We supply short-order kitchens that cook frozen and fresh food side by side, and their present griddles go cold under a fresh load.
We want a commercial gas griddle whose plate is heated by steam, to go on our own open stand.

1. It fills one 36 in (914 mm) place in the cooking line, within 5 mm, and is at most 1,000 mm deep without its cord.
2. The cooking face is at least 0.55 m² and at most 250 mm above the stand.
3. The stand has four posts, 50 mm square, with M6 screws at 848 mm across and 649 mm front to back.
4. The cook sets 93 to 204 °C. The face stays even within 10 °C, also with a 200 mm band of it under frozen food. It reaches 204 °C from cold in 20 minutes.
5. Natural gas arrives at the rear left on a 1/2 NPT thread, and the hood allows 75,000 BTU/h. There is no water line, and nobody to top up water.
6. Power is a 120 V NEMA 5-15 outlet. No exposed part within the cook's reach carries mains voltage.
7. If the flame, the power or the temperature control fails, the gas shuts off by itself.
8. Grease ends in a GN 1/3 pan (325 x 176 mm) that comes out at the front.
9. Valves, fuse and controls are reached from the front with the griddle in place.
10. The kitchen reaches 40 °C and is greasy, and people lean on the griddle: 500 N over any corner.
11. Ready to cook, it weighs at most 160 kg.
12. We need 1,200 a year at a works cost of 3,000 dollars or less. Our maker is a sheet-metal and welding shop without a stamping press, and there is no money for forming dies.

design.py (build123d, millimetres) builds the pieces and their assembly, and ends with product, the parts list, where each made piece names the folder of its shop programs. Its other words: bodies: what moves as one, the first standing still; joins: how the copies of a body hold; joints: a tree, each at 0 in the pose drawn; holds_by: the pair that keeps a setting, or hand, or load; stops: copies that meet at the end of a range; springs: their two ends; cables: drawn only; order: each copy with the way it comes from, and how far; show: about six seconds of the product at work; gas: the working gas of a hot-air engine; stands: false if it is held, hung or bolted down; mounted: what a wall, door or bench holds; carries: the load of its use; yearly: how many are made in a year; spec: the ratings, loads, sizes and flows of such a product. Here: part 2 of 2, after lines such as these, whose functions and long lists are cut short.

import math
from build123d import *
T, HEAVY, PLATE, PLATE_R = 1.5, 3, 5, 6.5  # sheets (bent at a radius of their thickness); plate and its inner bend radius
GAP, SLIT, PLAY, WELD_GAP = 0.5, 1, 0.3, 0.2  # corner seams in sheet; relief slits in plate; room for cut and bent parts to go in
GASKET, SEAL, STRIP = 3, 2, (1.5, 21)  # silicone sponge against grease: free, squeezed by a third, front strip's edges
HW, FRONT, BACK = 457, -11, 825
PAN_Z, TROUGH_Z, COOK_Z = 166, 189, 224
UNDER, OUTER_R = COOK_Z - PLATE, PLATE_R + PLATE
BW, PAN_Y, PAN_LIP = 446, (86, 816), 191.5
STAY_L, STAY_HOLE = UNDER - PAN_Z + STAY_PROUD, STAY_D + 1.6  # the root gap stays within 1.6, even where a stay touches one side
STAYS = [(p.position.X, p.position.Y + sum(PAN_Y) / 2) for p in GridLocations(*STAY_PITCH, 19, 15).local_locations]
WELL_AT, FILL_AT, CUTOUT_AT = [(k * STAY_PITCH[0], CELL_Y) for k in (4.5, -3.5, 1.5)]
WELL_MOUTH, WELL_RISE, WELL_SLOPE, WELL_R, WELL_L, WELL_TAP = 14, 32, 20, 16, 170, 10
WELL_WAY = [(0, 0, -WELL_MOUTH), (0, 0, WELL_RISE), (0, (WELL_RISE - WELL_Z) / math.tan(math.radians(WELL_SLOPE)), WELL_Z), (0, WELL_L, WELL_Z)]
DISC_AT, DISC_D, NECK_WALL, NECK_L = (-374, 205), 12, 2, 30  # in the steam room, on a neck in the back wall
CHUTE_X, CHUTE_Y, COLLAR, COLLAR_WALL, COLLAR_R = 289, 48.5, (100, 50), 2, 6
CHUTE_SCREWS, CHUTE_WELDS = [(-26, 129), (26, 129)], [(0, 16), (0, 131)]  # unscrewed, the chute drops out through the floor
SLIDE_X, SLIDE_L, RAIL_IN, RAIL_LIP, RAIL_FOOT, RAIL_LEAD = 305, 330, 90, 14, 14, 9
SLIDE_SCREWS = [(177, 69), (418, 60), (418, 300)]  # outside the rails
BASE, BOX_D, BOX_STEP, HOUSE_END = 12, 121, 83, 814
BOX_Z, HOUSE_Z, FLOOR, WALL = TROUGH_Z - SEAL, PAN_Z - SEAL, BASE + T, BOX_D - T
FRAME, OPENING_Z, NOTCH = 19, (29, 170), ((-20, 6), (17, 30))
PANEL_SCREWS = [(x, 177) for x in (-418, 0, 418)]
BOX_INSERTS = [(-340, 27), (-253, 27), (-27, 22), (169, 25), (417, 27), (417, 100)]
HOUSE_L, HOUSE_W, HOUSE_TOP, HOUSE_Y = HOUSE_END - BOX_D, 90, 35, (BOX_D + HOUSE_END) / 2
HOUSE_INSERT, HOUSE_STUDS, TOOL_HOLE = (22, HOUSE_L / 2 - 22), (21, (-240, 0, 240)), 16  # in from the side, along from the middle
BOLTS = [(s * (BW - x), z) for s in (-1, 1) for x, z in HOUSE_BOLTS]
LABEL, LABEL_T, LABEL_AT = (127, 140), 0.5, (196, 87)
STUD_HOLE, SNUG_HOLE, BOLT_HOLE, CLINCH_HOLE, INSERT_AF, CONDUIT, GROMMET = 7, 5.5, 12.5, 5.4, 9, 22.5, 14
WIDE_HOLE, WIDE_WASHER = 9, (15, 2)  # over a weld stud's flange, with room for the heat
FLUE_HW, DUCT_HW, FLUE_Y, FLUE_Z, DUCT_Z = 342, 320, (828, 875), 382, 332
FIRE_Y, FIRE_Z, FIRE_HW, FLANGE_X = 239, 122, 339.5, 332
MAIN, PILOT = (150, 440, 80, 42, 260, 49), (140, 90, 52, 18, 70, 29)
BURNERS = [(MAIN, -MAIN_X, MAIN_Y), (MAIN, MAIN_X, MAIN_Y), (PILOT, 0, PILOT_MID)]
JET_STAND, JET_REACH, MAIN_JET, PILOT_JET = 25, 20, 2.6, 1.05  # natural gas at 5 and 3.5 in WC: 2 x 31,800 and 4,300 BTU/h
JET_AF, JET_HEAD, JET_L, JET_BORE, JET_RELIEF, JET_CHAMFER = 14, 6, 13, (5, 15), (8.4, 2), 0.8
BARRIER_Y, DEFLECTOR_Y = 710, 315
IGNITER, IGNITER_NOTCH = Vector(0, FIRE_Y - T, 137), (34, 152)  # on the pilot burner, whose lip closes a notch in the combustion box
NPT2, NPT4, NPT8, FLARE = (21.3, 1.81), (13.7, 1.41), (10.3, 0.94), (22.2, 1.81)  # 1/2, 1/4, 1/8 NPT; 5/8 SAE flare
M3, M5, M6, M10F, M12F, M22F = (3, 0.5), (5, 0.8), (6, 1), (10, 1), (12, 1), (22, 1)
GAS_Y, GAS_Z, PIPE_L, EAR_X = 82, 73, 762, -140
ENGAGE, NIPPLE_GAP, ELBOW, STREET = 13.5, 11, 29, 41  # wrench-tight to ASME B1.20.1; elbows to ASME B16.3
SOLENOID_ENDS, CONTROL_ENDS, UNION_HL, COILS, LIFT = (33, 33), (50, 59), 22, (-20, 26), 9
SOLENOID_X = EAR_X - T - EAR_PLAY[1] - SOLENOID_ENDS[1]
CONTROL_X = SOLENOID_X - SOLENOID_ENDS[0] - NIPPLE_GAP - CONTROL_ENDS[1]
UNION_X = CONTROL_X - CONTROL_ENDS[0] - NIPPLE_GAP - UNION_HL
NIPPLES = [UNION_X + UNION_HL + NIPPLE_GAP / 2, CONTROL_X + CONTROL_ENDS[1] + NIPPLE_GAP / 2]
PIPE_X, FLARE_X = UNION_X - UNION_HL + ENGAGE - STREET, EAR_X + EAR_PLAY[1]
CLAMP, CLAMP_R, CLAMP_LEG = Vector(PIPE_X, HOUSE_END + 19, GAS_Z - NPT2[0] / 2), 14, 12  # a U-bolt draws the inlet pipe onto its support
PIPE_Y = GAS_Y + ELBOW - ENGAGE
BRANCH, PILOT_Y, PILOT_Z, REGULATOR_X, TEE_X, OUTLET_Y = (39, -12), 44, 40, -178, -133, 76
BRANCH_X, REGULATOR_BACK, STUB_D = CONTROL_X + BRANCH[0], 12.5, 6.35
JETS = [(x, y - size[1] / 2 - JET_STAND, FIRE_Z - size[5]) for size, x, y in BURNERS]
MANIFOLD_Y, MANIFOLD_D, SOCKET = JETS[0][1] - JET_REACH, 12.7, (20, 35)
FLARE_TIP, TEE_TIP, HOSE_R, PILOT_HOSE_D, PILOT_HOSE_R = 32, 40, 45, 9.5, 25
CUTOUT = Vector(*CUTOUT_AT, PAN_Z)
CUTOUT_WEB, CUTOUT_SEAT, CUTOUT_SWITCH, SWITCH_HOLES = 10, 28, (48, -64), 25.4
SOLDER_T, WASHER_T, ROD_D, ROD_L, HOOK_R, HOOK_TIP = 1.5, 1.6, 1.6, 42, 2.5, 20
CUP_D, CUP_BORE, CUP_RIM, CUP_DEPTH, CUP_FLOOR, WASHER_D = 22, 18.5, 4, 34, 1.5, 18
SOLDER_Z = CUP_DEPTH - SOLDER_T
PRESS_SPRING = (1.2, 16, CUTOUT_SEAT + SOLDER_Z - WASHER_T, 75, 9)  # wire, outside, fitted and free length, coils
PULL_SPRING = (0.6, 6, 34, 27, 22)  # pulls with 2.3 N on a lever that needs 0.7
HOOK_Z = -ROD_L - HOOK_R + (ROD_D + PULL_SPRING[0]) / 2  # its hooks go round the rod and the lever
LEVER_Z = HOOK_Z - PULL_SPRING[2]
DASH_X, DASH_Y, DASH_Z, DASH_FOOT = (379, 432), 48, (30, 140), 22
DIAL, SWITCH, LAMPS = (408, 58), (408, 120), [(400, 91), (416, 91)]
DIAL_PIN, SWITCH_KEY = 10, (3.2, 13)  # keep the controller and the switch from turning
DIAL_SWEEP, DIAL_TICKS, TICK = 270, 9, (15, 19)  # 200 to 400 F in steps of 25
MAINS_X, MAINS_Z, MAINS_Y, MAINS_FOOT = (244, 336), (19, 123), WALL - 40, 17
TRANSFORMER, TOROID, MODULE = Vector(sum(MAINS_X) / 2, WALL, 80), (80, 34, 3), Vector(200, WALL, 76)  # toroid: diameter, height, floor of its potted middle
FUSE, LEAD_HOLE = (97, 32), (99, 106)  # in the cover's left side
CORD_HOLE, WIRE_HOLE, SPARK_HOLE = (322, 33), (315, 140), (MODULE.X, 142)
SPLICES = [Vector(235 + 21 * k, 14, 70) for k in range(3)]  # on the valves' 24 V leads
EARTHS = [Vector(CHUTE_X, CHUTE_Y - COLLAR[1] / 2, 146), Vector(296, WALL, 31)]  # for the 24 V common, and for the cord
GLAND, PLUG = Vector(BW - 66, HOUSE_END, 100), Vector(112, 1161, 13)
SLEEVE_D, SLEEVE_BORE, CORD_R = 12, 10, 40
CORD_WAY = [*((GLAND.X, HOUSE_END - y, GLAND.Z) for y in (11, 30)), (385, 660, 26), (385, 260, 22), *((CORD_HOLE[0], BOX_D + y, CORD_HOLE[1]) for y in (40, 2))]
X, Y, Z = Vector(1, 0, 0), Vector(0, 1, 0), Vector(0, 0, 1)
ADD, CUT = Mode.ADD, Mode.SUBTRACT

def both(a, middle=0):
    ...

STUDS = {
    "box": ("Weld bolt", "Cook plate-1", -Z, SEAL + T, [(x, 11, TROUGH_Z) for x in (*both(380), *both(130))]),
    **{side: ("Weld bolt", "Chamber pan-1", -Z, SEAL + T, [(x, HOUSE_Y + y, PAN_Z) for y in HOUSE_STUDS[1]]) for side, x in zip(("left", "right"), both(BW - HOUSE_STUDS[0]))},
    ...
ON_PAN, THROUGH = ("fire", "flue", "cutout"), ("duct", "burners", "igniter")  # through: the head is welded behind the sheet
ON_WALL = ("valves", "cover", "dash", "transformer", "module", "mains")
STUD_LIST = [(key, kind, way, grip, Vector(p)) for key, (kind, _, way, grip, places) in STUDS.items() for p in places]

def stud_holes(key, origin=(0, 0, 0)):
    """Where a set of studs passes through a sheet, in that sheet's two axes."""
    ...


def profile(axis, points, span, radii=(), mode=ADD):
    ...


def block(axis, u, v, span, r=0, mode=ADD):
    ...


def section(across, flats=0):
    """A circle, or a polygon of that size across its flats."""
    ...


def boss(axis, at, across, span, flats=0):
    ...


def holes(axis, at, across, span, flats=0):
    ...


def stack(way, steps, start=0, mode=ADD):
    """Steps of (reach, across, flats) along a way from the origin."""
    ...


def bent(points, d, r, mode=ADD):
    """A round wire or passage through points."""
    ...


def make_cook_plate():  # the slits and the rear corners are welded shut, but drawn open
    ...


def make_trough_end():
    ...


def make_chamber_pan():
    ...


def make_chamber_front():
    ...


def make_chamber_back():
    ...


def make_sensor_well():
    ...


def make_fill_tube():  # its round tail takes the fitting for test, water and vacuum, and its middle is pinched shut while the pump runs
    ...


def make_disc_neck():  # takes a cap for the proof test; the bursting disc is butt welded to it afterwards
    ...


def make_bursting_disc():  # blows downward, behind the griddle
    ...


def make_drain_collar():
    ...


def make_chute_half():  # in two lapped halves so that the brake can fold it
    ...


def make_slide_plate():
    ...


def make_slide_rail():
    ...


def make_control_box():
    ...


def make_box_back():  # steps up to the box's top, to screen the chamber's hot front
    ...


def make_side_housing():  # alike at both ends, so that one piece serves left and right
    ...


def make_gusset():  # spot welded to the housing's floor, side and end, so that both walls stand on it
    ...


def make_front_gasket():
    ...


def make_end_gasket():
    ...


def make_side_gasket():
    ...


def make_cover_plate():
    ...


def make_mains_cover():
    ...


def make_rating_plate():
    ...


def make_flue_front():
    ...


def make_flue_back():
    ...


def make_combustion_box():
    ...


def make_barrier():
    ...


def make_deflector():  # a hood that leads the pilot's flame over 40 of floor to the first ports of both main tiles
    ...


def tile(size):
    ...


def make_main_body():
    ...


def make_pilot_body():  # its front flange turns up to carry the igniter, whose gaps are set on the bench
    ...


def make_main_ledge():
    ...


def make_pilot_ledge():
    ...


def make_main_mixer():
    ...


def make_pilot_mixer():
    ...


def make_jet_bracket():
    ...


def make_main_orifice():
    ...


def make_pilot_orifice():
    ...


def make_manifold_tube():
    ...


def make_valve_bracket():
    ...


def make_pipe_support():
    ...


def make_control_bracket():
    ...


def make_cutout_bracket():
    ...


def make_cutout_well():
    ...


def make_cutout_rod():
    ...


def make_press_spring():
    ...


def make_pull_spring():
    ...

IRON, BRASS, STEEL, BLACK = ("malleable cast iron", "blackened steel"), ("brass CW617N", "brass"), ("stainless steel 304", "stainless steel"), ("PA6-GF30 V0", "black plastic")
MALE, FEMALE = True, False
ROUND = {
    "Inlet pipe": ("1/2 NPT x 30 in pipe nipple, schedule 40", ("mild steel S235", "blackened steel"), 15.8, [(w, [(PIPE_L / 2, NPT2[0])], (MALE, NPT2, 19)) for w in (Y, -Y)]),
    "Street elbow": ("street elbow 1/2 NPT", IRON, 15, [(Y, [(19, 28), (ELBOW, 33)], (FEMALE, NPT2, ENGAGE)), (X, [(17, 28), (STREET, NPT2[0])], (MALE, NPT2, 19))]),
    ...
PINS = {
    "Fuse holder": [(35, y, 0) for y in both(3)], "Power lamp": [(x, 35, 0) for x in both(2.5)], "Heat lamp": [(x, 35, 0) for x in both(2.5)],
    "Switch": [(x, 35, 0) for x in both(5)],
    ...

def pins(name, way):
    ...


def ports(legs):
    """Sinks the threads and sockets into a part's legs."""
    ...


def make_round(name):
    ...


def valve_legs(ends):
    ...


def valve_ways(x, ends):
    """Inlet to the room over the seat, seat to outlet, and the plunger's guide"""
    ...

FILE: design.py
def make_control_valve():
    with BuildPart() as p:
        block("Z", (-42, 49), both(20), (-21, 29), 1)
        for way, steps, _ in valve_legs(CONTROL_ENDS):
            stack(way, steps)
        block("Z", (3, 5), (-20, -16), (16, 29), mode=CUT)
        for x in COILS:
            block("Z", both(17, x), both(17), (29, 32), 4)
            boss("Z", [(x, 0)], 42, (32, 60))
            boss("Z", [(u, 0) for u in both(15, x)], 9, (60, 65), 4)
        block("Z", (-44, 20), (-30, 22), (-30, -17), 9)  # regulator: flange, bowl, adjusting tower and vent
        boss("Z", [(-12, -4)], 56, (-39, -30))
        profile("Z", [(-38, -48), (-18, -52), (4, -24), (-38, -16)], (-40, -33))
        boss("Z", [(-28, -45)], 18, (-40, 8))
        boss("Z", [(-28, -45)], 11, (8, 13))
        block("Z", both(6, -28), both(0.7, -45), (11, 13), mode=CUT)
        boss("Z", [(-10, -44)], 15, (-33, -15))
        holes("Z", [(-10, -44)], 7, (-22, -15))
        boss("Y", [(30, -5)], 11, (-26, -20), 6)  # 1/8 NPT test plug
        pins("Control valve", Z)
        valve_ways(COILS[0], CONTROL_ENDS)
        holes("Z", [BRANCH], NPT8[0], (-21, -15))
        bent([(*BRANCH, -16), (*BRANCH, -6), (BRANCH[0], 0, -2)], 5.5, 4, CUT)
    return p.part

def make_solenoid_valve():
    corners = [(x, y) for x in both(20) for y in both(20)]
    with BuildPart() as p:
        block("Z", both(23), both(23), (-15, 8), 9)
        for way, steps, _ in valve_legs(SOLENOID_ENDS):
            stack(way, steps)
        block("Z", both(24), both(24), (8, 22), 6)
        boss("Z", corners, 12, (2, 22))
        boss("Z", corners, 7, (22, 28), 4)
        stack(Z, [(26, 38), (43, 29)], 22)
        profile("Z", [(-27, -18), (0, -24), (27, -18), (27, 19), (-27, 19)], (43, 77), [1, 80, 1, 1, 1])
        stack(Z, [(81, 14)], 77)
        pins("Solenoid valve", Z)
        valve_ways(0, SOLENOID_ENDS)
    return p.part


def make_plunger():
    with BuildPart() as p:
        stack(Z, [(9, 15), (41, 12)], 6)
    return p.part


REGULATOR_LEGS = [(w, [(21, 17), (30, 21, 8)], (FEMALE, NPT4, 9)) for w in (X, -X)]


def make_pilot_regulator():
    with BuildPart() as p:
        for way, steps, _ in REGULATOR_LEGS:
            stack(way, steps)
        stack(-Y, [(13, 28)], -REGULATOR_BACK)
        block("Y", both(22), both(22), (-22, -13), 4)
        stack(-Y, [(40, 19)], 22)
        block("Y", both(7), both(0.8), (-40, -38), mode=CUT)
        boss("Y", [(14, 4)], 9, (-33, -22))
        stack(X, [(30, 7)], -30, CUT)
        ports(REGULATOR_LEGS)
        holes("Y", [(0, 0)], 4, (4.5, REGULATOR_BACK))
    return p.part


def make_test_plug():
    with BuildPart() as p:
        stack(-Y, [(1, NPT4[0])], -9)
        stack(-Y, [(1, 6.35, 6)], -5, CUT)
    return p.part


HOSE_ENDS = [(Vector(FLARE_X + FLARE_TIP, GAS_Y, GAS_Z), -X), (Vector(0, MANIFOLD_Y - TEE_TIP, GAS_Z), Y)]


def make_main_hose():
    way = [HOSE_ENDS[0][0], (0, GAS_Y, GAS_Z), HOSE_ENDS[1][0]]
    with BuildPart() as p:
        path = bent(way, 15, HOSE_R)
        extrude([Plane(path @ (k / 40), z_dir=path % (k / 40)) * section(18) for k in range(2, 39)], 1, both=True)
        for end, out in HOSE_ENDS:
            with Locations(end):
                add(extrude(Plane(out * -5, z_dir=out) * section(27, 6), 20, mode=Mode.PRIVATE))
                add(extrude(Plane((0, 0, 0), z_dir=out) * section(FLARE[0]), 15, mode=Mode.PRIVATE), mode=CUT)
        bent(way, 12, HOSE_R, CUT)
    return p.part


def make_pilot_hose():
    x, y, z = JETS[2][0] - SOCKET[0], JETS[2][1] - JET_REACH, JETS[2][2]
    way = [(TEE_X + SOCKET[0], OUTLET_Y, PILOT_Z), (-70, OUTLET_Y, PILOT_Z), (-2, 80, 54), (-2, 150, 54), (-75, 150, 84), (-75, y, z), (x, y, z)]
    with BuildPart() as p:
        bent(way, PILOT_HOSE_D, PILOT_HOSE_R)
        bent(way, 7, PILOT_HOSE_R, CUT)
    return p.part


def make_u_bolt():
    z = NPT2[0] + M6[0] / 2 - CLAMP_R
    with BuildPart() as p:
        with BuildLine(Plane.XZ):
            Line((-CLAMP_R, -CLAMP_LEG), (-CLAMP_R, z))
            JernArc((-CLAMP_R, z), (0, 1), CLAMP_R, -180)
            Line((CLAMP_R, z), (CLAMP_R, -CLAMP_LEG))
        with BuildSketch(Plane((-CLAMP_R, 0, -CLAMP_LEG))):
            Circle(M6[0] / 2)
        sweep()
    return p.part


# Bought controls
def make_igniter():  # sensor, ground and spark rods over the pilot's tile; spark gap 3
    drop = FIRE_Z - IGNITER.Z
    with BuildPart() as p:
        block("Y", both(32), (-11, 16), (-T, 0), 2)
        holes("Y", stud_holes("igniter", IGNITER), SNUG_HOLE, (-T, 0))
        boss("Y", [(x, 0) for x in both(8)], 7, (-14, 22))
        for x, tip, lift in ((-8, -8, 3.4), (0, 0, 1.7), (8, 5.4, 1.7)):
            bent([(x, -0.5, 0), (x, 44, 0), (x, 62, drop + lift), (tip, 77, drop + lift)], 2.4, 4)
        pins("Igniter", -Y)
    return p.part


THERMOCOUPLE_NIPPLE = [(Z, [(WELL_TAP - 2 - WELL_MOUTH, M6[0])], (MALE, M6, WELL_TAP - 2))]


def make_thermocouple():
    with BuildPart() as p:
        stack(Z, [(-WELL_MOUTH - 5, 6), (-WELL_MOUTH, 10, 6), *THERMOCOUPLE_NIPPLE[0][1]], -WELL_MOUTH - 16)
        bent(WELL_WAY, 2, WELL_R)
    return p.part


def make_cutout_switch():
    low, neck = LEVER_Z + PULL_SPRING[0] / 2 + 0.2 - CUTOUT_SWITCH[1], HOOK_R - CUTOUT_SWITCH[0]
    with BuildPart() as p:
        block("Y", both(24), both(10), both(CUTOUT_WEB), 2)
        block("Y", (14, 22), (low, -9), both(4))
        block("Z", (neck - 5, 22), both(3), (low, low + 0.8))  # lever, pulled in
        for s in both(1):
            block("Z", both(3, neck), (s, 3 * s), (low, low + 0.8), mode=CUT)
        holes("Y", [(x, 0) for x in both(SWITCH_HOLES / 2)], 3.4, both(CUTOUT_WEB))
        pins("Cutout switch", X)
    return p.part


def make_transformer():
    d, height, floor = TOROID
    with BuildPart() as p:
        stack(-Y, [(height, d)])
        fillet(p.edges().filter_by(GeomType.CIRCLE), 6)
        stack(-Y, [(floor, SNUG_HOLE), (height, 24)], mode=CUT)
        for tip in PINS["Transformer"]:
            bent([tip, (tip.X * 0.8, tip.Y, tip.Z * 0.8)], 2.5, 0)
    return p.part


def make_ignition_module():
    with BuildPart() as p:
        block("Y", both(9), both(51), (-T, 0), 6)
        block("Y", both(25), both(35), (-26, 0), 3)
        holes("Y", stud_holes("module", MODULE), STUD_HOLE, (-T, 0))
        pins("Ignition module", -Y)
    return p.part


CONTROLLER_BUSH = [(-Y, [(3.5, M10F[0])], (MALE, M10F, 3.5 + HEAVY))]


def make_controller():
    with BuildPart() as p:
        block("Y", both(24), both(24), (HEAVY, 31), 2)
        stack(-Y, CONTROLLER_BUSH[0][1], -HEAVY)
        boss("Y", [(0, -DIAL_PIN)], 3, (GAP, HEAVY))
        stack(-Y, [(3.5, 6.1)], -10, CUT)
        pins("Controller", Y)
    return p.part


def make_controller_shaft():  # 6 mm D shaft
    with BuildPart() as p:
        stack(-Y, [(15.5, 6)], -10)
        block("Y", both(3), (-3, -1.5), (-15.5, -4), mode=CUT)
    return p.part


def make_knob():
    with BuildPart() as p:
        stack(-Y, [(5, 27), (19, 20, 12)], 1)
        block("Y", both(0.75), (-13, 0), (-19, -5))
        stack(-Y, [(4, 16)], 1, CUT)
        add(make_controller_shaft(), mode=CUT)
    return p.part


def make_switch_handle():
    with BuildPart() as p:
        stack(-Y, [(5, 8), (8, 23)], -5)
        block("Y", both(3.5), both(12), (-19, -8), 3)
    return p.part


def make_ring_terminal():
    with BuildPart() as p:
        block("Y", both(2), (0, 9), (-0.8, 0))
        stack(-Y, [(0.8, 9)])
        stack(-Y, [(0.8, 5.3)], mode=CUT)
        boss("Z", [(0, -1.2)], 4.3, (8, 18))
    return p.part


def make_grommet():
    with BuildPart() as p:
        stack(Z, [(0, GROMMET + 4), (T, GROMMET), (T + 2, GROMMET + 4)], -2)
        stack(Z, [(T + 2, 10)], -2, CUT)
    return p.part


def make_cord_sleeve():
    with BuildPart() as p:
        bent(CORD_WAY, SLEEVE_D, CORD_R)
        bent(CORD_WAY, SLEEVE_BORE, CORD_R, CUT)
    return p.part


def make_plug():  # NEMA 5-15P
    with BuildPart() as p:
        block("Y", both(13), both(13), (-16, 0), 6)
        stack(-Y, [(26, 18), (44, 12)], 16)
        for x in both(6.35):
            block("X", (0, 17), (-8.2, -1.8), both(0.75, x))
        holes("X", [(12, -5)], 3.2, both(8))
        boss("Y", [(0, 7)], 4.8, (0, 20))
    return p.part


# Standard fasteners
def pan_screw(d, length, head, height):
    with BuildPart() as p:
        stack(Z, [(0, d), (height, head)], -length)
        fillet(p.edges().sort_by(Axis.Z)[-1], height / 2)
        for u, v in ((d / 2, 0.5), (0.5, d / 2)):
            block("Z", both(u), both(v), (height - 1.5, height), mode=CUT)
    return p.part


def plain(steps, start=0, bore=0):
    with BuildPart() as p:
        stack(Z, steps, start)
        if bore:
            stack(Z, [(steps[-1][0], bore)], start, CUT)
    return p.part


def aim(point, way):
    """A place whose z points along way."""
    return Plane(point, X if way.X == 0 else Y, way).location


HOUSINGS = [Location((-BW, HOUSE_Y, 0), (0, 0, 180)), Pos(BW, HOUSE_Y, 0)]
CORNERS = [place * Location((-T, s * (HOUSE_L / 2 - T), FLOOR), (0, 0, 135 + 45 * s)) for place in HOUSINGS for s in both(1)]
INSERTS = [Pos(x, y, BASE) for x, y in BOX_INSERTS] + [place * Pos(HOUSE_INSERT[0] - T, HOUSE_INSERT[0] - T) for place in CORNERS]
SWITCH_AT = CUTOUT + (CUTOUT_SWITCH[0], 0, CUTOUT_SWITCH[1])
INLET = Vector(PIPE_X, PIPE_Y + PIPE_L + ELBOW - ENGAGE, GAS_Z)

AT = {
    "Control valve": Vector(CONTROL_X, GAS_Y, GAS_Z), "Solenoid valve": Vector(SOLENOID_X, GAS_Y, GAS_Z), "Transformer": TRANSFORMER, "Ignition module": MODULE,
    "Cutout switch": SWITCH_AT, "Igniter": IGNITER, "Thermocouple": Vector(*WELL_AT, PAN_Z), "Fuse holder": Vector(MAINS_X[0], *FUSE),
    **{name: Vector(x, DASH_Y, z) for name, (x, z) in zip(("Controller", "Switch", "Power lamp", "Heat lamp"), (DIAL, SWITCH, *LAMPS))},
}
RINGS = [Location(p - Y * (SEAL + 0.6), (0, a, 0)) for p, a in zip(EARTHS, (0, -90))]

if __name__ == "__main__":
    part = {name: make_round(name) for name in ROUND}

    end, half, rail, housing, strip, label = make_trough_end(), make_chute_half(), make_slide_rail(), make_side_housing(), make_side_gasket(), make_rating_plate()
    body, ledge, main_tile, mixer, bracket, jet = make_main_body(), make_main_ledge(), tile(MAIN), make_main_mixer(), make_jet_bracket(), make_main_orifice()
    barrier, manifold, plunger, screw, clinch = make_barrier(), make_manifold_tube(), make_plunger(), pan_screw(4, 8, 8, 3.1), plain([(0, CLINCH_HOLE), (2, 7.9)], -0.9, 4)
    bolt, bolt_nut, switch_screw, switch_nut = plain([(0, 6), (4, 10, 6)], -12), plain([(5.2, 10, 6)], 0, 6), pan_screw(3, 25, 5.6, 2.4), plain([(2.4, 5.5, 6)], 0, 3)
    stud, washer, short_strip, gusset = plain([(12, M5[0])]), plain([WIDE_WASHER[::-1]], 0, 5.3), make_end_gasket(), make_gusset()
    chute_screw, lock_washer, ring, grommet = pan_screw(3, 5, 5.6, 2.4), plain([(0.6, 10)], 0, 5.3), make_ring_terminal(), make_grommet()
    mains, pilot = [Pos(x, y, FIRE_Z) for _, x, y in BURNERS[:2]], Pos(*BURNERS[2][1:], FIRE_Z)
    assembly = Compound(children=[
        Pos() * make_cook_plate(),  # Cook plate-1
        *[Pos(x, 0, 0) * end for x in (-HW, HW - PLATE)],  # Trough end
        Pos() * make_chamber_pan(),  # Chamber pan-1
        Pos(0, PAN_Y[0], 0) * make_chamber_front(),  # Chamber front-1
        Location((0, PAN_Y[1], 0), (0, 0, 180)) * make_chamber_back(),  # Chamber back-1
        *[Pos(x, y, UNDER - STAY_L) * part["Stay"] for x, y in STAYS],  # Stay
        Pos(*WELL_AT, PAN_Z) * make_sensor_well(),  # Sensor well-1
        aim((*FILL_AT, PAN_Z + PLATE), -Z) * make_fill_tube(),  # Fill tube-1
        aim((DISC_AT[0], PAN_Y[1] - PLATE, DISC_AT[1]), Y) * make_disc_neck(),  # Disc neck-1
        Pos(DISC_AT[0], PAN_Y[1] + NECK_L, DISC_AT[1]) * make_bursting_disc(),  # Bursting disc-1
        Pos(CHUTE_X, CHUTE_Y, 0) * make_drain_collar(),  # Drain collar-1
        *[Location((CHUTE_X, CHUTE_Y + WELD_GAP, 0), (0, 0, a)) * half for a in (0, 180)],  # Chute half
        *[aim((CHUTE_X + x, CHUTE_Y - COLLAR[1] / 2 - T, z), -Y) * chute_screw for x, z in CHUTE_SCREWS],  # Chute screw
        Pos() * make_slide_plate(),  # Slide plate-1
        *[Location((SLIDE_X + s * RAIL_IN, SLIDE_L / 2, 0), (0, 0, 90 - 90 * s)) * rail for s in both(1)],  # Slide rail
        Pos() * make_control_box(),  # Control box-1
        Pos() * make_box_back(),  # Box back-1
        *[place * housing for place in HOUSINGS],  # Side housing
        *[place * gusset for place in CORNERS],  # Gusset
        Pos() * make_front_gasket(),  # Front gasket-1
        *[Pos(x, 0, 0) * short_strip for x in (T - BW, BW - FRAME)],  # End gasket
        *[place * strip for place in HOUSINGS],  # Side gasket
        Pos() * make_cover_plate(),  # Cover plate-1
        Pos() * make_mains_cover(),  # Mains cover-1
        *[Location((s * BW, *LABEL_AT), (0, 0, 90 - 90 * s)) * label for s in both(1)],  # Rating plate
        Pos() * make_flue_front(),  # Flue front-1
        Pos() * make_flue_back(),  # Flue back-1
        Pos() * make_combustion_box(),  # Combustion box-1
        *[Pos(x, BARRIER_Y, FIRE_Z + T) * barrier for _, x, _ in BURNERS[:2]],  # Barrier
        Pos(0, DEFLECTOR_Y, FIRE_Z + T) * make_deflector(),  # Deflector-1
        *[place * body for place in mains],  # Main body
        *[place * ledge for place in mains],  # Main ledge
        *[place * main_tile for place in mains],  # Main tile
        *[aim(Vector(p) + Y * (JET_STAND - 3), Y) * mixer for p in JETS[:2]],  # Main mixer
        pilot * make_pilot_body(),  # Pilot body-1
        pilot * make_pilot_ledge(),  # Pilot ledge-1
        pilot * tile(PILOT),  # Pilot tile-1
        aim(Vector(JETS[2]) + Y * (JET_STAND - 3), Y) * make_pilot_mixer(),  # Pilot mixer-1
        *[Pos(p) * bracket for p in JETS],  # Jet bracket
        *[aim(Vector(p) + Y * T, Y) * jet for p in JETS[:2]],  # Main orifice
        aim(Vector(JETS[2]) + Y * T, Y) * make_pilot_orifice(),  # Pilot orifice-1
        *[Location(Vector(p) - Y * JET_REACH, (0, a, 0)) * part["Main jet elbow"] for p, a in zip(JETS, (0, 180))],  # Main jet elbow
        Pos(Vector(JETS[2]) - Y * JET_REACH) * part["Pilot jet elbow"],  # Pilot jet elbow-1
        Pos(0, MANIFOLD_Y, GAS_Z) * part["Manifold tee"],  # Manifold tee-1
        *[aim((s * SOCKET[0], MANIFOLD_Y, GAS_Z), X * s) * manifold for s in both(1)],  # Manifold tube
        Pos(AT["Igniter"]) * make_igniter(),  # Igniter-1
        Pos(PIPE_X, PIPE_Y + PIPE_L / 2, GAS_Z) * part["Inlet pipe"],  # Inlet pipe-1
        Pos(PIPE_X, GAS_Y, GAS_Z) * part["Street elbow"],  # Street elbow-1
        Pos(INLET) * part["Inlet elbow"],  # Inlet elbow-1
        Pos(CLAMP) * make_pipe_support(),  # Pipe support-1
        Pos(CLAMP) * make_u_bolt(),  # U-bolt-1
        Pos(UNION_X, GAS_Y, GAS_Z) * part["Union"],  # Union-1
        *[Pos(x, GAS_Y, GAS_Z) * part["Close nipple"] for x in NIPPLES],  # Close nipple
        Pos(AT["Control valve"]) * make_control_valve(),  # Control valve-1
        Pos(AT["Control valve"] + X * COILS[0]) * plunger,  # Control plunger-1
        Pos(AT["Solenoid valve"]) * make_solenoid_valve(),  # Solenoid valve-1
        Pos(AT["Solenoid valve"]) * plunger,  # Solenoid plunger-1
        Pos(FLARE_X, GAS_Y, GAS_Z) * part["Flare connector"],  # Flare connector-1
        Pos() * make_valve_bracket(),  # Valve bracket-1
        Pos(BRANCH_X, GAS_Y + BRANCH[1], PILOT_Z) * part["Branch elbow"],  # Branch elbow-1
        Pos(BRANCH_X, PILOT_Y, PILOT_Z) * part["Branch coupling"],  # Branch coupling-1
        Pos(BRANCH_X + 25, PILOT_Y, PILOT_Z) * part["Reducing nipple"],  # Reducing nipple-1
        Pos(REGULATOR_X, PILOT_Y, PILOT_Z) * make_pilot_regulator(),  # Pilot regulator-1
        Pos(TEE_X, PILOT_Y, PILOT_Z) * part["Test tee"],  # Test tee-1
        Pos(TEE_X, PILOT_Y - 21, PILOT_Z) * make_test_plug(),  # Test plug-1
        Pos(TEE_X, OUTLET_Y, PILOT_Z) * part["Outlet elbow"],  # Outlet elbow-1
        Pos() * make_main_hose(),  # Main hose-1
        Pos() * make_pilot_hose(),  # Pilot hose-1
        Pos(CUTOUT) * make_cutout_bracket(),  # Cutout bracket-1
        Pos(CUTOUT) * make_cutout_well(),  # Cutout well-1
        Pos(CUTOUT) * make_cutout_rod(),  # Cutout rod-1
        Pos(CUTOUT + Z * SOLDER_Z) * plain([(SOLDER_T, WASHER_D)], 0, ROD_D + 0.1),  # Solder washer-1
        Pos(CUTOUT + Z * (SOLDER_Z - WASHER_T)) * plain([(WASHER_T, WASHER_D)], 0, 6.4),  # Spring washer-1
        Pos(CUTOUT - Z * CUTOUT_SEAT) * make_press_spring(),  # Press spring-1
        Location(CUTOUT + (HOOK_R, 0, LEVER_Z), (0, 0, 90)) * make_pull_spring(),  # Pull spring-1
        Pos(SWITCH_AT) * make_cutout_switch(),  # Cutout switch-1
        *[aim(SWITCH_AT + (x, CUTOUT_WEB + T, 0), Y) * switch_screw for x in both(SWITCH_HOLES / 2)],  # Cutout screw
        *[aim(SWITCH_AT + (x, -CUTOUT_WEB, 0), -Y) * switch_nut for x in both(SWITCH_HOLES / 2)],  # Cutout nut
        Pos(AT["Thermocouple"]) * make_thermocouple(),  # Thermocouple-1
        Pos() * make_control_bracket(),  # Control bracket-1
        Pos(AT["Controller"]) * make_controller(),  # Controller-1
        Location(AT["Controller"], (0, 45, 0)) * make_controller_shaft(),  # Controller shaft-1
        Location(AT["Controller"], (0, 45, 0)) * make_knob(),  # Knob-1
        Pos(AT["Switch"]) * part["Switch"],  # Switch-1
        Pos(AT["Switch"]) * make_switch_handle(),  # Switch handle-1
        Pos(AT["Fuse holder"]) * part["Fuse holder"],  # Fuse holder-1
        Pos(AT["Power lamp"]) * part["Power lamp"],  # Power lamp-1
        Pos(AT["Heat lamp"]) * part["Heat lamp"],  # Heat lamp-1
        aim(AT["Controller"], -Y) * part["Panel nut"],  # Panel nut-1
        *[aim(AT[lamp] + Y * HEAVY, Y) * part["Panel nut"] for lamp in ("Power lamp", "Heat lamp")],  # Panel nut
        aim(AT["Switch"] + Y * HEAVY, Y) * part["Switch nut"],  # Switch nut-1
        aim(AT["Fuse holder"] + X * T, X) * part["Fuse nut"],  # Fuse nut-1
        Pos(TRANSFORMER) * make_transformer(),  # Transformer-1
        Pos(MODULE) * make_ignition_module(),  # Ignition module-1
        *[aim(p - Y * SEAL, -Y) * lock_washer for p in EARTHS],  # Lock washer
        *[place * ring for place in RINGS],  # Ring terminal
        *[Pos(p) * part["Splice"] for p in SPLICES],  # Splice
        *[aim((x, WALL, z), Y) * grommet for x, z in (CORD_HOLE, WIRE_HOLE, SPARK_HOLE)],  # Wire grommet
        aim((MAINS_X[0], *LEAD_HOLE), X) * grommet,  # Wire grommet-4
        Location(GLAND, (0, 0, 180)) * part["Gland"],  # Gland-1
        aim(GLAND - Y * T, -Y) * part["Gland nut"],  # Gland nut-1
        Pos() * make_cord_sleeve(),  # Cord sleeve-1
        Pos(PLUG) * make_plug(),  # Plug-1
        *[aim(p - way * (T + SEAL) * (key in THROUGH), way) * part[kind] for key, kind, way, _, p in STUD_LIST if kind == "Weld bolt"],  # Weld bolt
        *[aim(p, way) * part[kind] for _, kind, way, _, p in STUD_LIST if kind == "Weld stud"],  # Weld stud
        *[aim(p - way * T, way) * stud for _, kind, way, _, p in STUD_LIST if kind == "Clinch stud"],  # Clinch stud
        *[aim(p + way * T, way) * washer for key, _, way, _, p in STUD_LIST if key in ON_PAN],  # Stud washer
        *[aim(p + way * grip, way) * part["Flange nut"] for _, _, way, grip, p in STUD_LIST],  # Flange nut
        *[place * part["Leg insert"] for place in INSERTS],  # Leg insert
        *[aim((x, 0, z), -Y) * screw for x, z in PANEL_SCREWS],  # Screw
        *[aim((x, y, BASE - T), -Z) * screw for x, y in SLIDE_SCREWS],  # Screw
        aim((REGULATOR_X, PILOT_Y + REGULATOR_BACK + T, PILOT_Z), Y) * screw,  # Screw-7
        *[aim((x, T, z), Y) * clinch for x, z in PANEL_SCREWS],  # Clinch nut
        *[Pos(x, y, FLOOR) * clinch for x, y in SLIDE_SCREWS],  # Clinch nut
        *[aim((x, WALL, z), -Y) * bolt for x, z in BOLTS],  # Bolt
        *[aim((x, BOX_D + T, z), Y) * bolt_nut for x, z in BOLTS],  # Bolt nut
        *[aim(CLAMP + (x, 0, -HEAVY), -Z) * bolt_nut for x in both(CLAMP_R)],  # Bolt nut
    ])


def each(name, *numbers):
    return [f"{name}-{n}" for n in numbers]


def studs(*keys):
    kind = STUDS[keys[0]][0]
    return [f"{kind}-{n}" for n, key in enumerate((s[0] for s in STUD_LIST if s[1] == kind), 1) if key in keys]


def threads(legs):
    return [{"male": end[0], "d": end[1][0], "pitch": end[1][1], "from": way * (steps[-1][0] - end[2]), "to": way * steps[-1][0]} for way, steps, end in legs if end and end[1][1]]


def made(name, metal=STEEL, **more):
    return {"folder": name.lower().replace(" ", "_"), "material": metal[0], "finish": metal[1], **more}


def bought(name, metal, legs=(), **more):
    return {"bought": name, "material": metal[0], "finish": metal[1], "threads": threads(legs), **more}


def put(names, way=None, travel=15, **more):
    """One step; names is a list, or copies parted by commas."""
    return {"put": names.split(", ") if isinstance(names, str) else names, **({"from": way, "travel": travel} if way else {}), **more}


def group(name, *steps):
    return {"group": name, "steps": steps}


def set_studs(*keys):
    kind, _, way, *_ = STUDS[keys[0]]
    return put(studs(*keys), -way if kind == "Clinch stud" or keys[0] in THROUGH else way)


def washers(key):
    return put(each("Stud washer", *(n for n, k in enumerate((s[0] for s in STUD_LIST if s[0] in ON_PAN), 1) if k == key)), -Z)


def nuts(*keys, **how):
    return put([f"Flange nut-{n}" for n, s in enumerate(STUD_LIST, 1) if s[0] in keys], **(how or {"way": STUDS[keys[0]][2]}))


def earthing(n, key):
    return put(f"Lock washer-{n}", -Y), put(f"Ring terminal-{n}", -Y), nuts(key)


def pin(name, n):
    return AT[name] + PINS[name][n]


def wire(colour, *points, d=2):
    points = [Vector(p) for p in points]
    ways = [(b - a).normalized() for a, b in zip(points[:1] + points, points[1:] + points[-1:])]
    return {"d": d, "finish": f"{colour} plastic", "through": [["frame", p, w] for p, w in zip(points, ways)]}


# Ways of the cord, and of the harness of silicone wire for 180 C
# Its ties are not drawn, nor the whole 1.8 m of the cord
CORD_END = Vector(CORD_HOLE[0], WALL - 7, CORD_HOLE[1])
SLEEVED = FilletPolyline(*CORD_WAY, radius=CORD_R).wire().positions([k / 40 for k in range(41)])
LEAD = [(x, *LEAD_HOLE) for x in (250, 244, 234)]  # out of the mains cover
OVER = [(404, 102, 146), (372, 100, 147), (340, 100, 131), (245, 96, 131), (222, 76, 118)]  # from the controls to the module
REAR = [(WIRE_HOLE[0], y, WIRE_HOLE[1]) for y in (100, 112, 130, 142)]  # through the wall
SPARK = [(SPARK_HOLE[0], y, SPARK_HOLE[1]) for y in (96, 112, 128)]  # the spark lead has a hole and a way of its own
DOWN = [(222, 70, 45), (224, 55, 21), (225, 16, 19)]  # to the floor, and forward
TOP = [*DOWN[::-1], (222, 64, 140), (190, 58, 156), (-130, 54, 156)]  # back, and along under the box's top


def to_splice(n):
    x = SPLICES[n].X
    return [(x - 4, 16, 20), (x, 18, 34), (x, 19, SPLICES[n].Z - 5), SPLICES[n]]


def module(n):
    """A lead's way from the module's terminal."""
    return [pin("Ignition module", n), pin("Ignition module", n) - Y * 14]


BARRELS = [[(place * Pos(0, -1.2, z)).position for z in (22, 8)] for place in RINGS]  # a wire goes right through its lug's barrel
PROBE = AT["Thermocouple"] - Z * (WELL_MOUTH + 16)

HARNESS = [
    wire("black", PLUG - Y * 44, PLUG - Y * 90, (190, 980, 6), (305, 912, 45), (362, 878, 90), GLAND + Y * 30, *SLEEVED, CORD_END, d=8),
    wire("black", CORD_END, (312, 100, 29), pin("Fuse holder", 1)),
    wire("black", pin("Fuse holder", 0), (290, 93, 31), pin("Transformer", 0)),
    wire("white", CORD_END, (318, 100, 35), pin("Transformer", 1)),
    wire("green", CORD_END, (312, 106, 25), (272, 107, 24), *BARRELS[1]),
    wire("grey", pin("Transformer", 2), *LEAD, (234, 98, 129), (290, 98, 133), *REAR, pin("Cutout switch", 0)),
    wire("violet", pin("Cutout switch", 1), *REAR[::-1], *OVER[1::-1], pin("Switch", 0)),
    wire("grey", pin("Switch", 1), (412, 96, 106), pin("Power lamp", 0)),
    wire("grey", pin("Switch", 1), *OVER, *module(0)[::-1]),
    wire("red", *module(1), *DOWN, *to_splice(0)),
    wire("red", *to_splice(0)[::-1], *TOP, (-225, 54, 154), pin("Control valve", 2)),
    wire("red", pin("Control valve", 2), (-290, 72, 148), pin("Control valve", 0)),
    wire("pink", *module(2), *OVER[::-1], (392, 102, 60), pin("Controller", 0)),  # the main burners get gas only while the pilot's flame is sensed
    wire("orange", pin("Controller", 2), (410, 98, 66), pin("Heat lamp", 0)),
    wire("orange", pin("Controller", 2), (408, 102, 60), *OVER, *DOWN, *to_splice(1)),
    wire("orange", *to_splice(1)[::-1], *TOP, pin("Solenoid valve", 1)),
    wire("white", pin("Transformer", 3), *LEAD, (229, 80, 100), *module(3)[::-1]),
    wire("green", *module(3), (224, 60, 140), (228, 22, 172), (CHUTE_X - 10, 19, 177), *BARRELS[0]),  # the flame is sensed against earth
    wire("white", *module(3), *OVER[::-1], (399, 102, 60), pin("Controller", 1)),
    wire("white", pin("Controller", 1), (400, 98, 66), pin("Power lamp", 1)),
    wire("white", pin("Power lamp", 1), (410, 94, 86), pin("Heat lamp", 1)),
    wire("white", *module(3), *DOWN, *to_splice(2)),
    wire("white", *to_splice(2)[::-1], *TOP, (-185, 58, 158), pin("Solenoid valve", 0)),
    wire("white", pin("Solenoid valve", 0), (-218, 76, 153), pin("Control valve", 3)),
    wire("white", pin("Control valve", 3), (-262, 68, 148), pin("Control valve", 1)),
    *[wire(colour, PROBE, PROBE + (15, 0, -12), *REAR[::-1], *OVER[1::-1], (420, 102, 60), pin("Controller", n), d=1.5) for colour, n in (("yellow", 3), ("red", 4))],
    wire("orange", *module(4), *OVER[:2:-1], *REAR, (230, 190, 100), (20, 186, 104), (-8, 200, IGNITER.Z - 5), pin("Igniter", 0)),
    wire("red", *module(5), (198, 78, 130), *SPARK, (175, 140, 136), (160, 192, 134), (30, 196, IGNITER.Z), pin("Igniter", 1), d=4),
]

CONTROL_VALVE = "two-coil gas control valve with regulator, 24 V AC 14 W, 1/2 NPT, closed by springs"
SOLENOID_VALVE = "gas solenoid valve, 24 V AC 10 W, 1/2 NPT, closed by a spring"
CONTROLLER = "type K temperature controller, 24 V AC 3 W, 93 to 204 C, 6 mm D shaft"
CAST, CERAMIC, SILICONE = ("aluminium A380", "aluminium"), ("cordierite ceramic", "#d8c9a8 paint"), ("silicone", "black rubber")
SPONGE = ("foam", "black rubber")  # closed-cell silicone sponge for 230 C
STAY_COPIES = each("Stay", *range(1, len(STAYS) + 1))
BURNER_COPIES = [[f"{kind} {piece}-{n}" for piece in ("body", "ledge", "tile", "mixer")] + [f"Jet bracket-{k}"] for k, (kind, n) in enumerate((("Main", 1), ("Main", 2), ("Pilot", 1)), 1)]
INSERT_HOSTS = ["Control box-1"] * len(BOX_INSERTS) + each("Gusset", 1, 2, 3, 4)
CLINCH_HOSTS = ["Control box-1"] * 5 + ["Side housing-2"]
PRESS_COIL = CUTOUT - X * (PRESS_SPRING[1] - PRESS_SPRING[0]) / 2  # on the coil, beside the rod
JET_THREAD = threads([(-Z, [(JET_L,)], (MALE, M10F, JET_L - JET_RELIEF[1]))])

product = {
    "name": "Gas steam griddle, 36 in",
    "yearly": 1200,
    "pieces": {
        **{name: made(name) for name in (
            "Cook plate", "Trough end", "Chamber pan", "Chamber front", "Chamber back", "Disc neck", "Chute half", "Slide plate", "Slide rail",
            "Control box", "Box back", "Side housing", "Gusset", "Cover plate", "Mains cover", "Pipe support", "Rating plate", "Flue front", "Flue back", "Combustion box", "Barrier", "Deflector", "Main body", "Main ledge",
            "Main mixer", "Pilot body", "Pilot ledge", "Pilot mixer", "Jet bracket", "Manifold tube", "Valve bracket", "Control bracket", "Cutout bracket", "Cutout well", "Press spring", "Pull spring")},
        "Sensor well": made("Sensor well", threads=threads([(-Z, [(WELL_MOUTH,)], (FEMALE, M6, WELL_TAP))])),
        "Fill tube": made("Fill tube", set=True),
        "Drain collar": made("Drain collar", threads=[{"male": FEMALE, "d": M3[0], "pitch": M3[1], "from": (x, -COLLAR[1] / 2, z), "to": (x, COLLAR_WALL - COLLAR[1] / 2, z)} for x, z in CHUTE_SCREWS]),
        **{name: made(name, ("brass C360", "brass"), threads=JET_THREAD) for name in ("Main orifice", "Pilot orifice")},
        **{name: made(name, SPONGE) for name in ("Front gasket", "End gasket", "Side gasket")},
        "Cutout rod": made("Cutout rod", ("brass C260", "brass")),
        **{name: bought(sold, metal, legs) for name, (sold, metal, _, legs) in ROUND.items()},
        "Main tile": bought("cordierite burner tile, 35% open, in its fibre gasket, 147 x 437 x 13", CERAMIC, grams=900),
        "Pilot tile": bought("cordierite burner tile, 35% open, in its fibre gasket, 137 x 87 x 13", CERAMIC, grams=150),
        "Bursting disc": bought("all-welded reverse-buckling bursting disc with weld stub and angled outlet, bore 8, 28 bar at 230 C, vacuum-proof", STEEL),
        "Thermocouple": bought("type K thermocouple, bendable sheath 2 x 200, with a loose M6 nipple", STEEL, THERMOCOUPLE_NIPPLE, flexible=True),
        "U-bolt": bought("U-bolt M6 for 1/2 in pipe, stainless A2", STEEL)
        | {"threads": [{"male": MALE, "d": M6[0], "pitch": M6[1], "from": (x, 0, 5), "to": (x, 0, -CLAMP_LEG)} for x in both(CLAMP_R)]},
        "Control valve": bought(CONTROL_VALVE, CAST, valve_legs(CONTROL_ENDS), grams=900) | {"threads": threads(valve_legs(CONTROL_ENDS)) + [{"male": FEMALE, "d": NPT8[0], "pitch": NPT8[1], "from": (*BRANCH, -21), "to": (*BRANCH, -15)}]},
        "Control plunger": bought(CONTROL_VALVE, STEEL),
        "Solenoid valve": bought(SOLENOID_VALVE, CAST, valve_legs(SOLENOID_ENDS), grams=550),
        "Solenoid plunger": bought(SOLENOID_VALVE, STEEL),
        "Pilot regulator": bought("gas regulator 1/4 NPT, 3.5 in WC", CAST, [*REGULATOR_LEGS, (Y, [(REGULATOR_BACK,)], (FEMALE, (4, 0.7), 8))]),
        "Test plug": bought("hexagon socket plug 1/4 NPT", BRASS, [(Y, [(9,)], (MALE, NPT4, 10))]),
        "Main hose": bought("corrugated stainless gas hose, 5/8 flare nuts", STEEL, flexible=True)
        | {"threads": [{"male": FEMALE, "d": FLARE[0], "pitch": FLARE[1], "from": end, "to": end + out * 15} for end, out in HOSE_ENDS]},
        "Pilot hose": bought("flexible stainless gas hose, 3/8 tube ends", STEEL, flexible=True),
        "Igniter": bought("spark electrode with ground and flame sensor rods in ceramic insulators", STEEL, grams=40),
        "Solder washer": bought("fusible washer 18 x 1.5, tin-silver eutectic, 221 C", ("tin-silver solder", "tin")),
        "Spring washer": bought("large washer ISO7093 M6, 18 x 1.6, stainless A2", STEEL),
        "Cutout switch": bought("basic switch with notched hinge lever and cover, holes at 25.4, NO, 15 A, 200 C, 0.7 N", ("bakelite", "black plastic")),
        "Controller": bought(CONTROLLER, BLACK, CONTROLLER_BUSH, grams=80),
        "Controller shaft": bought(CONTROLLER, STEEL),
        "Knob": bought("push-on pointer knob, 18 high, skirt 27, 6 mm D bore", ("ABS", "black plastic")),
        "Switch handle": bought(ROUND["Switch"][0], BLACK),
        "Transformer": bought("toroidal safety transformer 120 V to 24 V, 60 VA, with potted middle, thermal fuse and leads", ("mild steel S235", "black paint"), grams=800),
        "Ignition module": bought("intermittent-pilot spark and flame sensing module, with pilot and main valve outputs, 24 V AC 4 W", BLACK, grams=140),
        "Stud washer": bought("thick washer DIN 7349 M5, 15 x 2, stainless A2", STEEL),
        "Lock washer": bought("toothed lock washer M5, DIN 6797 A, stainless", STEEL),
        "Ring terminal": bought("crimp ring lug M5", ("copper", "tin")),
        "Wire grommet": bought("silicone grommet for a 14 mm hole, 14 x 10, 1.5 mm panel", SILICONE, flexible=True),
        "Cord sleeve": bought("aluminised glass-fibre heat-reflecting sleeve, bore 10, 720 long, 200 C", ("glass-fibre fabric", "aluminium"), flexible=True, grams=30),
        "Plug": bought("moulded three-pin mains plug 125 V on a three-core SJTO cord for 105 C, to NEMA 5-15", ("PVC", "black plastic")),
        **{name: {"bought": size, "finish": STEEL[1], "material": STEEL[0]} for name, size in (
            ("Screw", "ISO7045 M4x8"), ("Bolt", "ISO4017 M6x12"), ("Bolt nut", "ISO4032 M6"), ("Cutout screw", "ISO7045 M3x25"), ("Cutout nut", "ISO4032 M3"), ("Chute screw", "ISO7045 M3x5"))},
        **{name: {"bought": size, "finish": STEEL[1], "material": "stainless steel 420"} for name, size in (("Clinch stud", "STUD M5x12"), ("Clinch nut", "CLINCH M4"))},  # hardened, to clinch into 304
    },
    "bodies": {"frame": [], "handle": ["Switch handle-1"], "knob": ["Controller shaft-1", "Knob-1"], "control plunger": ["Control plunger-1"], "solenoid plunger": ["Solenoid plunger-1"]},
    "joins": [
        *[[a, b, "weld"] for a, others in {  # TIG; stays by drawn arc and fillets; slide, gussets, barriers and deflector by spot welds
            "Cook plate-1": ["Trough end-1", "Trough end-2", "Chamber pan-1", "Chamber front-1", "Chamber back-1", "Drain collar-1", *STAY_COPIES],
            "Chamber pan-1": ["Chamber front-1", "Chamber back-1", "Sensor well-1", "Cutout well-1", "Fill tube-1", *STAY_COPIES],
            "Chamber back-1": ["Disc neck-1"], "Disc neck-1": ["Bursting disc-1"], "Chute half-1": ["Chute half-2"], "Slide plate-1": each("Slide rail", 1, 2), "Control box-1": ["Box back-1"],
            "Side housing-1": [*each("Gusset", 1, 2), "Pipe support-1"], "Side housing-2": each("Gusset", 3, 4),
            "Combustion box-1": ["Barrier-1", "Barrier-2", "Deflector-1"],
            **{body: [ledge, mixer, bracket] for body, ledge, _, mixer, bracket in BURNER_COPIES},
        }.items() for b in others],
        *[[stud, host, "press" if kind == "Clinch stud" else "weld"] for key, (kind, host, *_) in STUDS.items() for stud in studs(key)],  # bolts by projection, studs by capacitor discharge
        *[[f"Leg insert-{n}", host, "crimp"] for n, host in enumerate(INSERT_HOSTS, 1)],  # their necks fold over behind the sheet, but are drawn unset
        *[[f"Clinch nut-{n}", host, "press"] for n, host in enumerate(CLINCH_HOSTS, 1)],
        # Compression joints: a nut drives a ferrule into the tube, and is drawn as one with its fitting
        *[[f"Manifold tube-{n}", fitting, "crimp"] for n in (1, 2) for fitting in ("Manifold tee-1", f"Main jet elbow-{n}")],
        *[["Pilot hose-1", fitting, "crimp"] for fitting in ("Outlet elbow-1", "Pilot jet elbow-1")], ["Reducing nipple-1", "Branch coupling-1", "crimp"],
        *[[f"Rating plate-{n}", f"Side housing-{n}", "glue"] for n in (1, 2)],
        *[[f"End gasket-{n}", "Control box-1", "glue"] for n in (1, 2)],  # self-adhesive, as are the rating plates
        ["Cutout rod-1", "Solder washer-1", "solder"], ["Knob-1", "Controller shaft-1", "press"],
    ],
    "joints": [
        {"name": "switch", "type": "hinge", "on": "frame", "moves": "handle", "at": AT["Switch"], "axis": Y, "range": [0, 90], "holds_by": ["Switch-1", "Switch handle-1"]},
        {"name": "temperature", "type": "hinge", "on": "frame", "moves": "knob", "at": AT["Controller"], "axis": Y, "range": [0, DIAL_SWEEP], "holds_by": ["Controller-1", "Controller shaft-1"]},
        {"name": "gas", "type": "slide", "on": "frame", "moves": "control plunger", "at": AT["Control valve"] + X * COILS[0], "axis": Z, "range": [0, LIFT]},
        {"name": "burners", "type": "slide", "on": "frame", "moves": "solenoid plunger", "at": AT["Solenoid valve"], "axis": Z, "range": [0, LIFT]},
    ],
    "stops": [{"joint": joint, "at": at, "between": [f"{kind} plunger-1", f"{kind} valve-1"]} for joint, kind in (("gas", "Control"), ("burners", "Solenoid")) for at in (0, LIFT)],
    "springs": [
        {"copy": "Press spring-1", "from": ["frame", PRESS_COIL - Z * CUTOUT_SEAT], "to": ["frame", PRESS_COIL + Z * (SOLDER_Z - WASHER_T)]},
        # Hooked over the rod and the switch's lever. The cutout trips only once, and is drawn set, as part of the frame
        {"copy": "Pull spring-1", "from": ["frame", CUTOUT + (HOOK_R, 0, LEVER_Z)], "to": ["frame", CUTOUT + (HOOK_R, 0, HOOK_Z)]},
    ],
    "cables": HARNESS,
    "order": [
        group("pan", put("Chamber pan-1"), put("Chamber front-1, Chamber back-1", Z, 60), put("Sensor well-1", Z, 60), put("Cutout well-1, Fill tube-1", -Z, 45), put("Disc neck-1", Y),
              set_studs("left", "right"), set_studs(*ON_PAN)),
        put("Cook plate-1"), put("Trough end-1", -X), put("Trough end-2", X), put(STAY_COPIES, -Z, 60), put("@pan", -Z, 80), set_studs("box"), put("Drain collar-1", -Z, 80),
        put("Bursting disc-1", Y),  # after the chamber is proof tested at 41 bar with the neck capped; this last weld is then tested at 41 bar too, with equal pressure on both sides of the disc
        put("Thermocouple-1", in_place="threaded"),  # after the chamber is leak tested, filled and pumped out, upside down, and its fill tube is pinched
        group("cutout", put("Cutout bracket-1"), put("Cutout switch-1", -Y, 40), put("Cutout screw-1, Cutout screw-2", Y, 30), put("Cutout nut-1, Cutout nut-2", -Y),
              put("Cutout rod-1", Z, 50), put("Press spring-1", Z, 70), put("Spring washer-1", Z), put("Solder washer-1", Z), put("Pull spring-1", in_place="opened")),
        put("@cutout", -Z, 45), washers("cutout"), nuts("cutout"),
        group("flue", put("Flue front-1"), set_studs("duct")), put("@flue", path=[-Z * 15, Y * 60]), washers("flue"), nuts("flue"),
        *[group(body, put(body), put(mixer, -Y, 270), put(bracket, -Y), put(ledge, Z, 20), put(plate, Z, 20), *more) for (body, ledge, plate, mixer, bracket), more in zip(
            BURNER_COPIES, ([], [], [set_studs("igniter"), put("Igniter-1", path=[-Y * 12, Z * 8, -Y * 80]), nuts("igniter")]))],
        group("manifold", put("Manifold tee-1"), put("Manifold tube-1", -X, 20), put("Manifold tube-2", X, 20), put("Main jet elbow-1", -X, 20), put("Main jet elbow-2", X, 20)),
        group("fire", put("Combustion box-1"), set_studs("burners"), put("Barrier-1, Barrier-2, Deflector-1", Z, 50),
              *[put("@" + copies[0], -Z, 45) for copies in BURNER_COPIES], nuts("burners"),
              put("@manifold", -Z, 80), put("Pilot jet elbow-1", path=[-Y * 5, -X * 60, -Y * 60]), put("Main orifice-1, Main orifice-2, Pilot orifice-1", path=[Y * (JET_L + GAP), -Z * 80])),
        put("@fire", path=[-Z * 14, -Y * 4, -Z * 50]), washers("fire"), nuts("fire"), put("Flue back-1", Y, 20), nuts("duct"),
        group("valves", put("Control valve-1, Control plunger-1"), put("Branch elbow-1", -Z, 30), put("Branch coupling-1", -Y), put("Close nipple-2", X, 20), put("Solenoid valve-1, Solenoid plunger-1", X, 20)),
        # The pilot branch is built on the bench. Its stub slides straight into the coupling, and only the coupling's nut is turned
        group("branch", put("Test tee-1"), put("Test plug-1", -Y), put("Outlet elbow-1", Y), put("Pilot regulator-1", -X), put("Reducing nipple-1", -X)),
        group("train", put("Valve bracket-1"), put("@valves", Z, 120), put("Flare connector-1", X, 25), put("Close nipple-1", -X, 30), put("Union-1", -X, 20), put("Street elbow-1", -X, 20),
              put("@branch", path=[X * 14, -Y * 70]), put("Screw-7", Y, 80)),
        group("dash", put("Control bracket-1"), put("Controller-1, Controller shaft-1", Y, 70), put("Panel nut-1", -Y, 20), put("Knob-1", -Y, 20), put("Switch-1, Switch handle-1", -Y, 40),
              put("Power lamp-1, Heat lamp-1", -Y, 40), put("Switch nut-1, Panel nut-2, Panel nut-3", Y, 80)),
        group("mains", put("Mains cover-1"), put("Fuse holder-1, Wire grommet-4", -X, 40), put("Fuse nut-1", path=[X * 40, Y * 40])),
        *[group(f"side {n}", put(f"Side housing-{n}"), put(each("Gusset", 2 * n - 1, 2 * n), path=[Z * 5, X * (300 - 200 * n)]), put(each("Leg insert", 5 + 2 * n, 6 + 2 * n), -Z, 20), *more) for n, more in (
            (1, [put("Pipe support-1", Y)]), (2, [put("Clinch nut-6", path=[Z * 5, -X * 80]), put("Gland-1", Y), put("Gland nut-1", path=[-Y * 15, -X * 80])]))],
        group("back", put("Box back-1"), set_studs(*ON_WALL), set_studs("earth")),
        group("cabinet", put("Control box-1"), put(each("Clinch nut", 1, 2, 3), Y, 130), put(each("Clinch nut", 4, 5), path=[Z * 5, Y * 70]), put(each("Leg insert", *range(1, 7)), -Z, 20),
              put("@back", Y, 50), put("@side 1, @side 2", Y, 20), put("Bolt-1, Bolt-2", path=[-Y * 15, X * 20, -Y * 120]), put("Bolt-3", path=[-Y * 15, -X * 20, -Y * 120]), put("Bolt-4", -Y, 130),
              put("Bolt nut-1, Bolt nut-2", path=[Y * 15, X * 100, -Z * 160]), put("Bolt nut-3, Bolt nut-4", path=[Y * 15, -X * 100, -Z * 160]),
              put(each("Wire grommet", 1, 2, 3), -Y), put("@train", path=[-Y * 18, Z * 12, X * 5, -Y * 120]), put("@dash", path=[-Y * 15, -X * 8, -Y * 120]),
              put("Transformer-1, Cover plate-1", -Y, 130), put("Ignition module-1", path=[-Y * 15, Z * 8, -Y * 120]), *earthing(2, "earth"), nuts(*ON_WALL[:-1], path=[-Y * 40, Z * 8]),
              put("@mains", path=[-Y * 45, Z * 12, -Y * 85]), nuts("mains"), put(each("Screw", 1, 2, 3), -Y), put("End gasket-1, End gasket-2", Z)),
        put("Front gasket-1, Side gasket-1, Side gasket-2", -Z, 200), put("@cabinet", -Z, 200), nuts("box", path=[-Z * 30, -Y * 30]), nuts("left", "right", way=-Z, travel=170), set_studs("common"), *earthing(1, "common"),
        group("chute", put("Chute half-1"), put("Chute half-2", Y, 60)), put("@chute", -Z, 140), put("Chute screw-1, Chute screw-2", -Y, 30),
        put("Inlet pipe-1", Y, 800), put("Inlet elbow-1", Y, 20), put("U-bolt-1", Z, 40), put("Bolt nut-5, Bolt nut-6", -Z),
        put("Main hose-1", in_place="threaded"), put("Pilot hose-1", in_place="threaded"),  # bent by hand through the cover
        put("Cord sleeve-1", in_place="threaded"),  # over the cord, between gland and grommet
        group("slide", put("Slide plate-1"), put("Slide rail-1, Slide rail-2", -Z)), put("@slide", -Z, 20), put(each("Screw", 4, 5, 6), -Z, 20),
        put("Rating plate-1", -X, 20), put("Rating plate-2", X, 20), put(each("Splice", 1, 2, 3), -Y, 40), put("Plug-1", Y, 50),
    ],
    "show": [
        {"move": {"switch": 90}, "seconds": 1}, {"move": {"gas": LIFT}, "seconds": 0.5}, {"move": {"temperature": 236}, "seconds": 1.5},
        {"move": {"burners": LIFT}, "seconds": 0.5}, {"light": True, "seconds": 2}, {"move": {"burners": 0}, "seconds": 0.5},
    ],
    "carries": [{"on": ["Cook plate-1"], "newtons": 500}],
    "stands": False,
    "mounted": each("Leg insert", *range(len(BOX_INSERTS) + 1, len(INSERTS) + 1)),  # the four in the gussets, on the posts of a stand that is open for air and the pan
    "spec": {
        "size": [2 * HW, None, FLUE_Z], "grams": 124000, "volts": 120, "watts": 33, "mates": [["Inlet elbow-1", "1/2 NPT"]],
        "hot": {"Main tile-1": 900, "Main tile-2": 900, "Pilot tile-1": 900, "Cook plate-1": 204},
        "loads": [{"in": "Chamber pan-1", "bar": 16}],
        "flows": [
            {"of": "natural gas", "bar": 0.035, "in": INLET - Z * 25, "out": Vector(jet) + Y * (T - 4), "open": {"gas": LIFT, "burners": LIFT}, "shut": shut, "bore": JET_BORE[0] - 1}
            for jet, shut in zip(JETS, ({"gas": LIFT, "burners": 0}, {"gas": 0, "burners": LIFT}, {"gas": 0}))],
    },
}
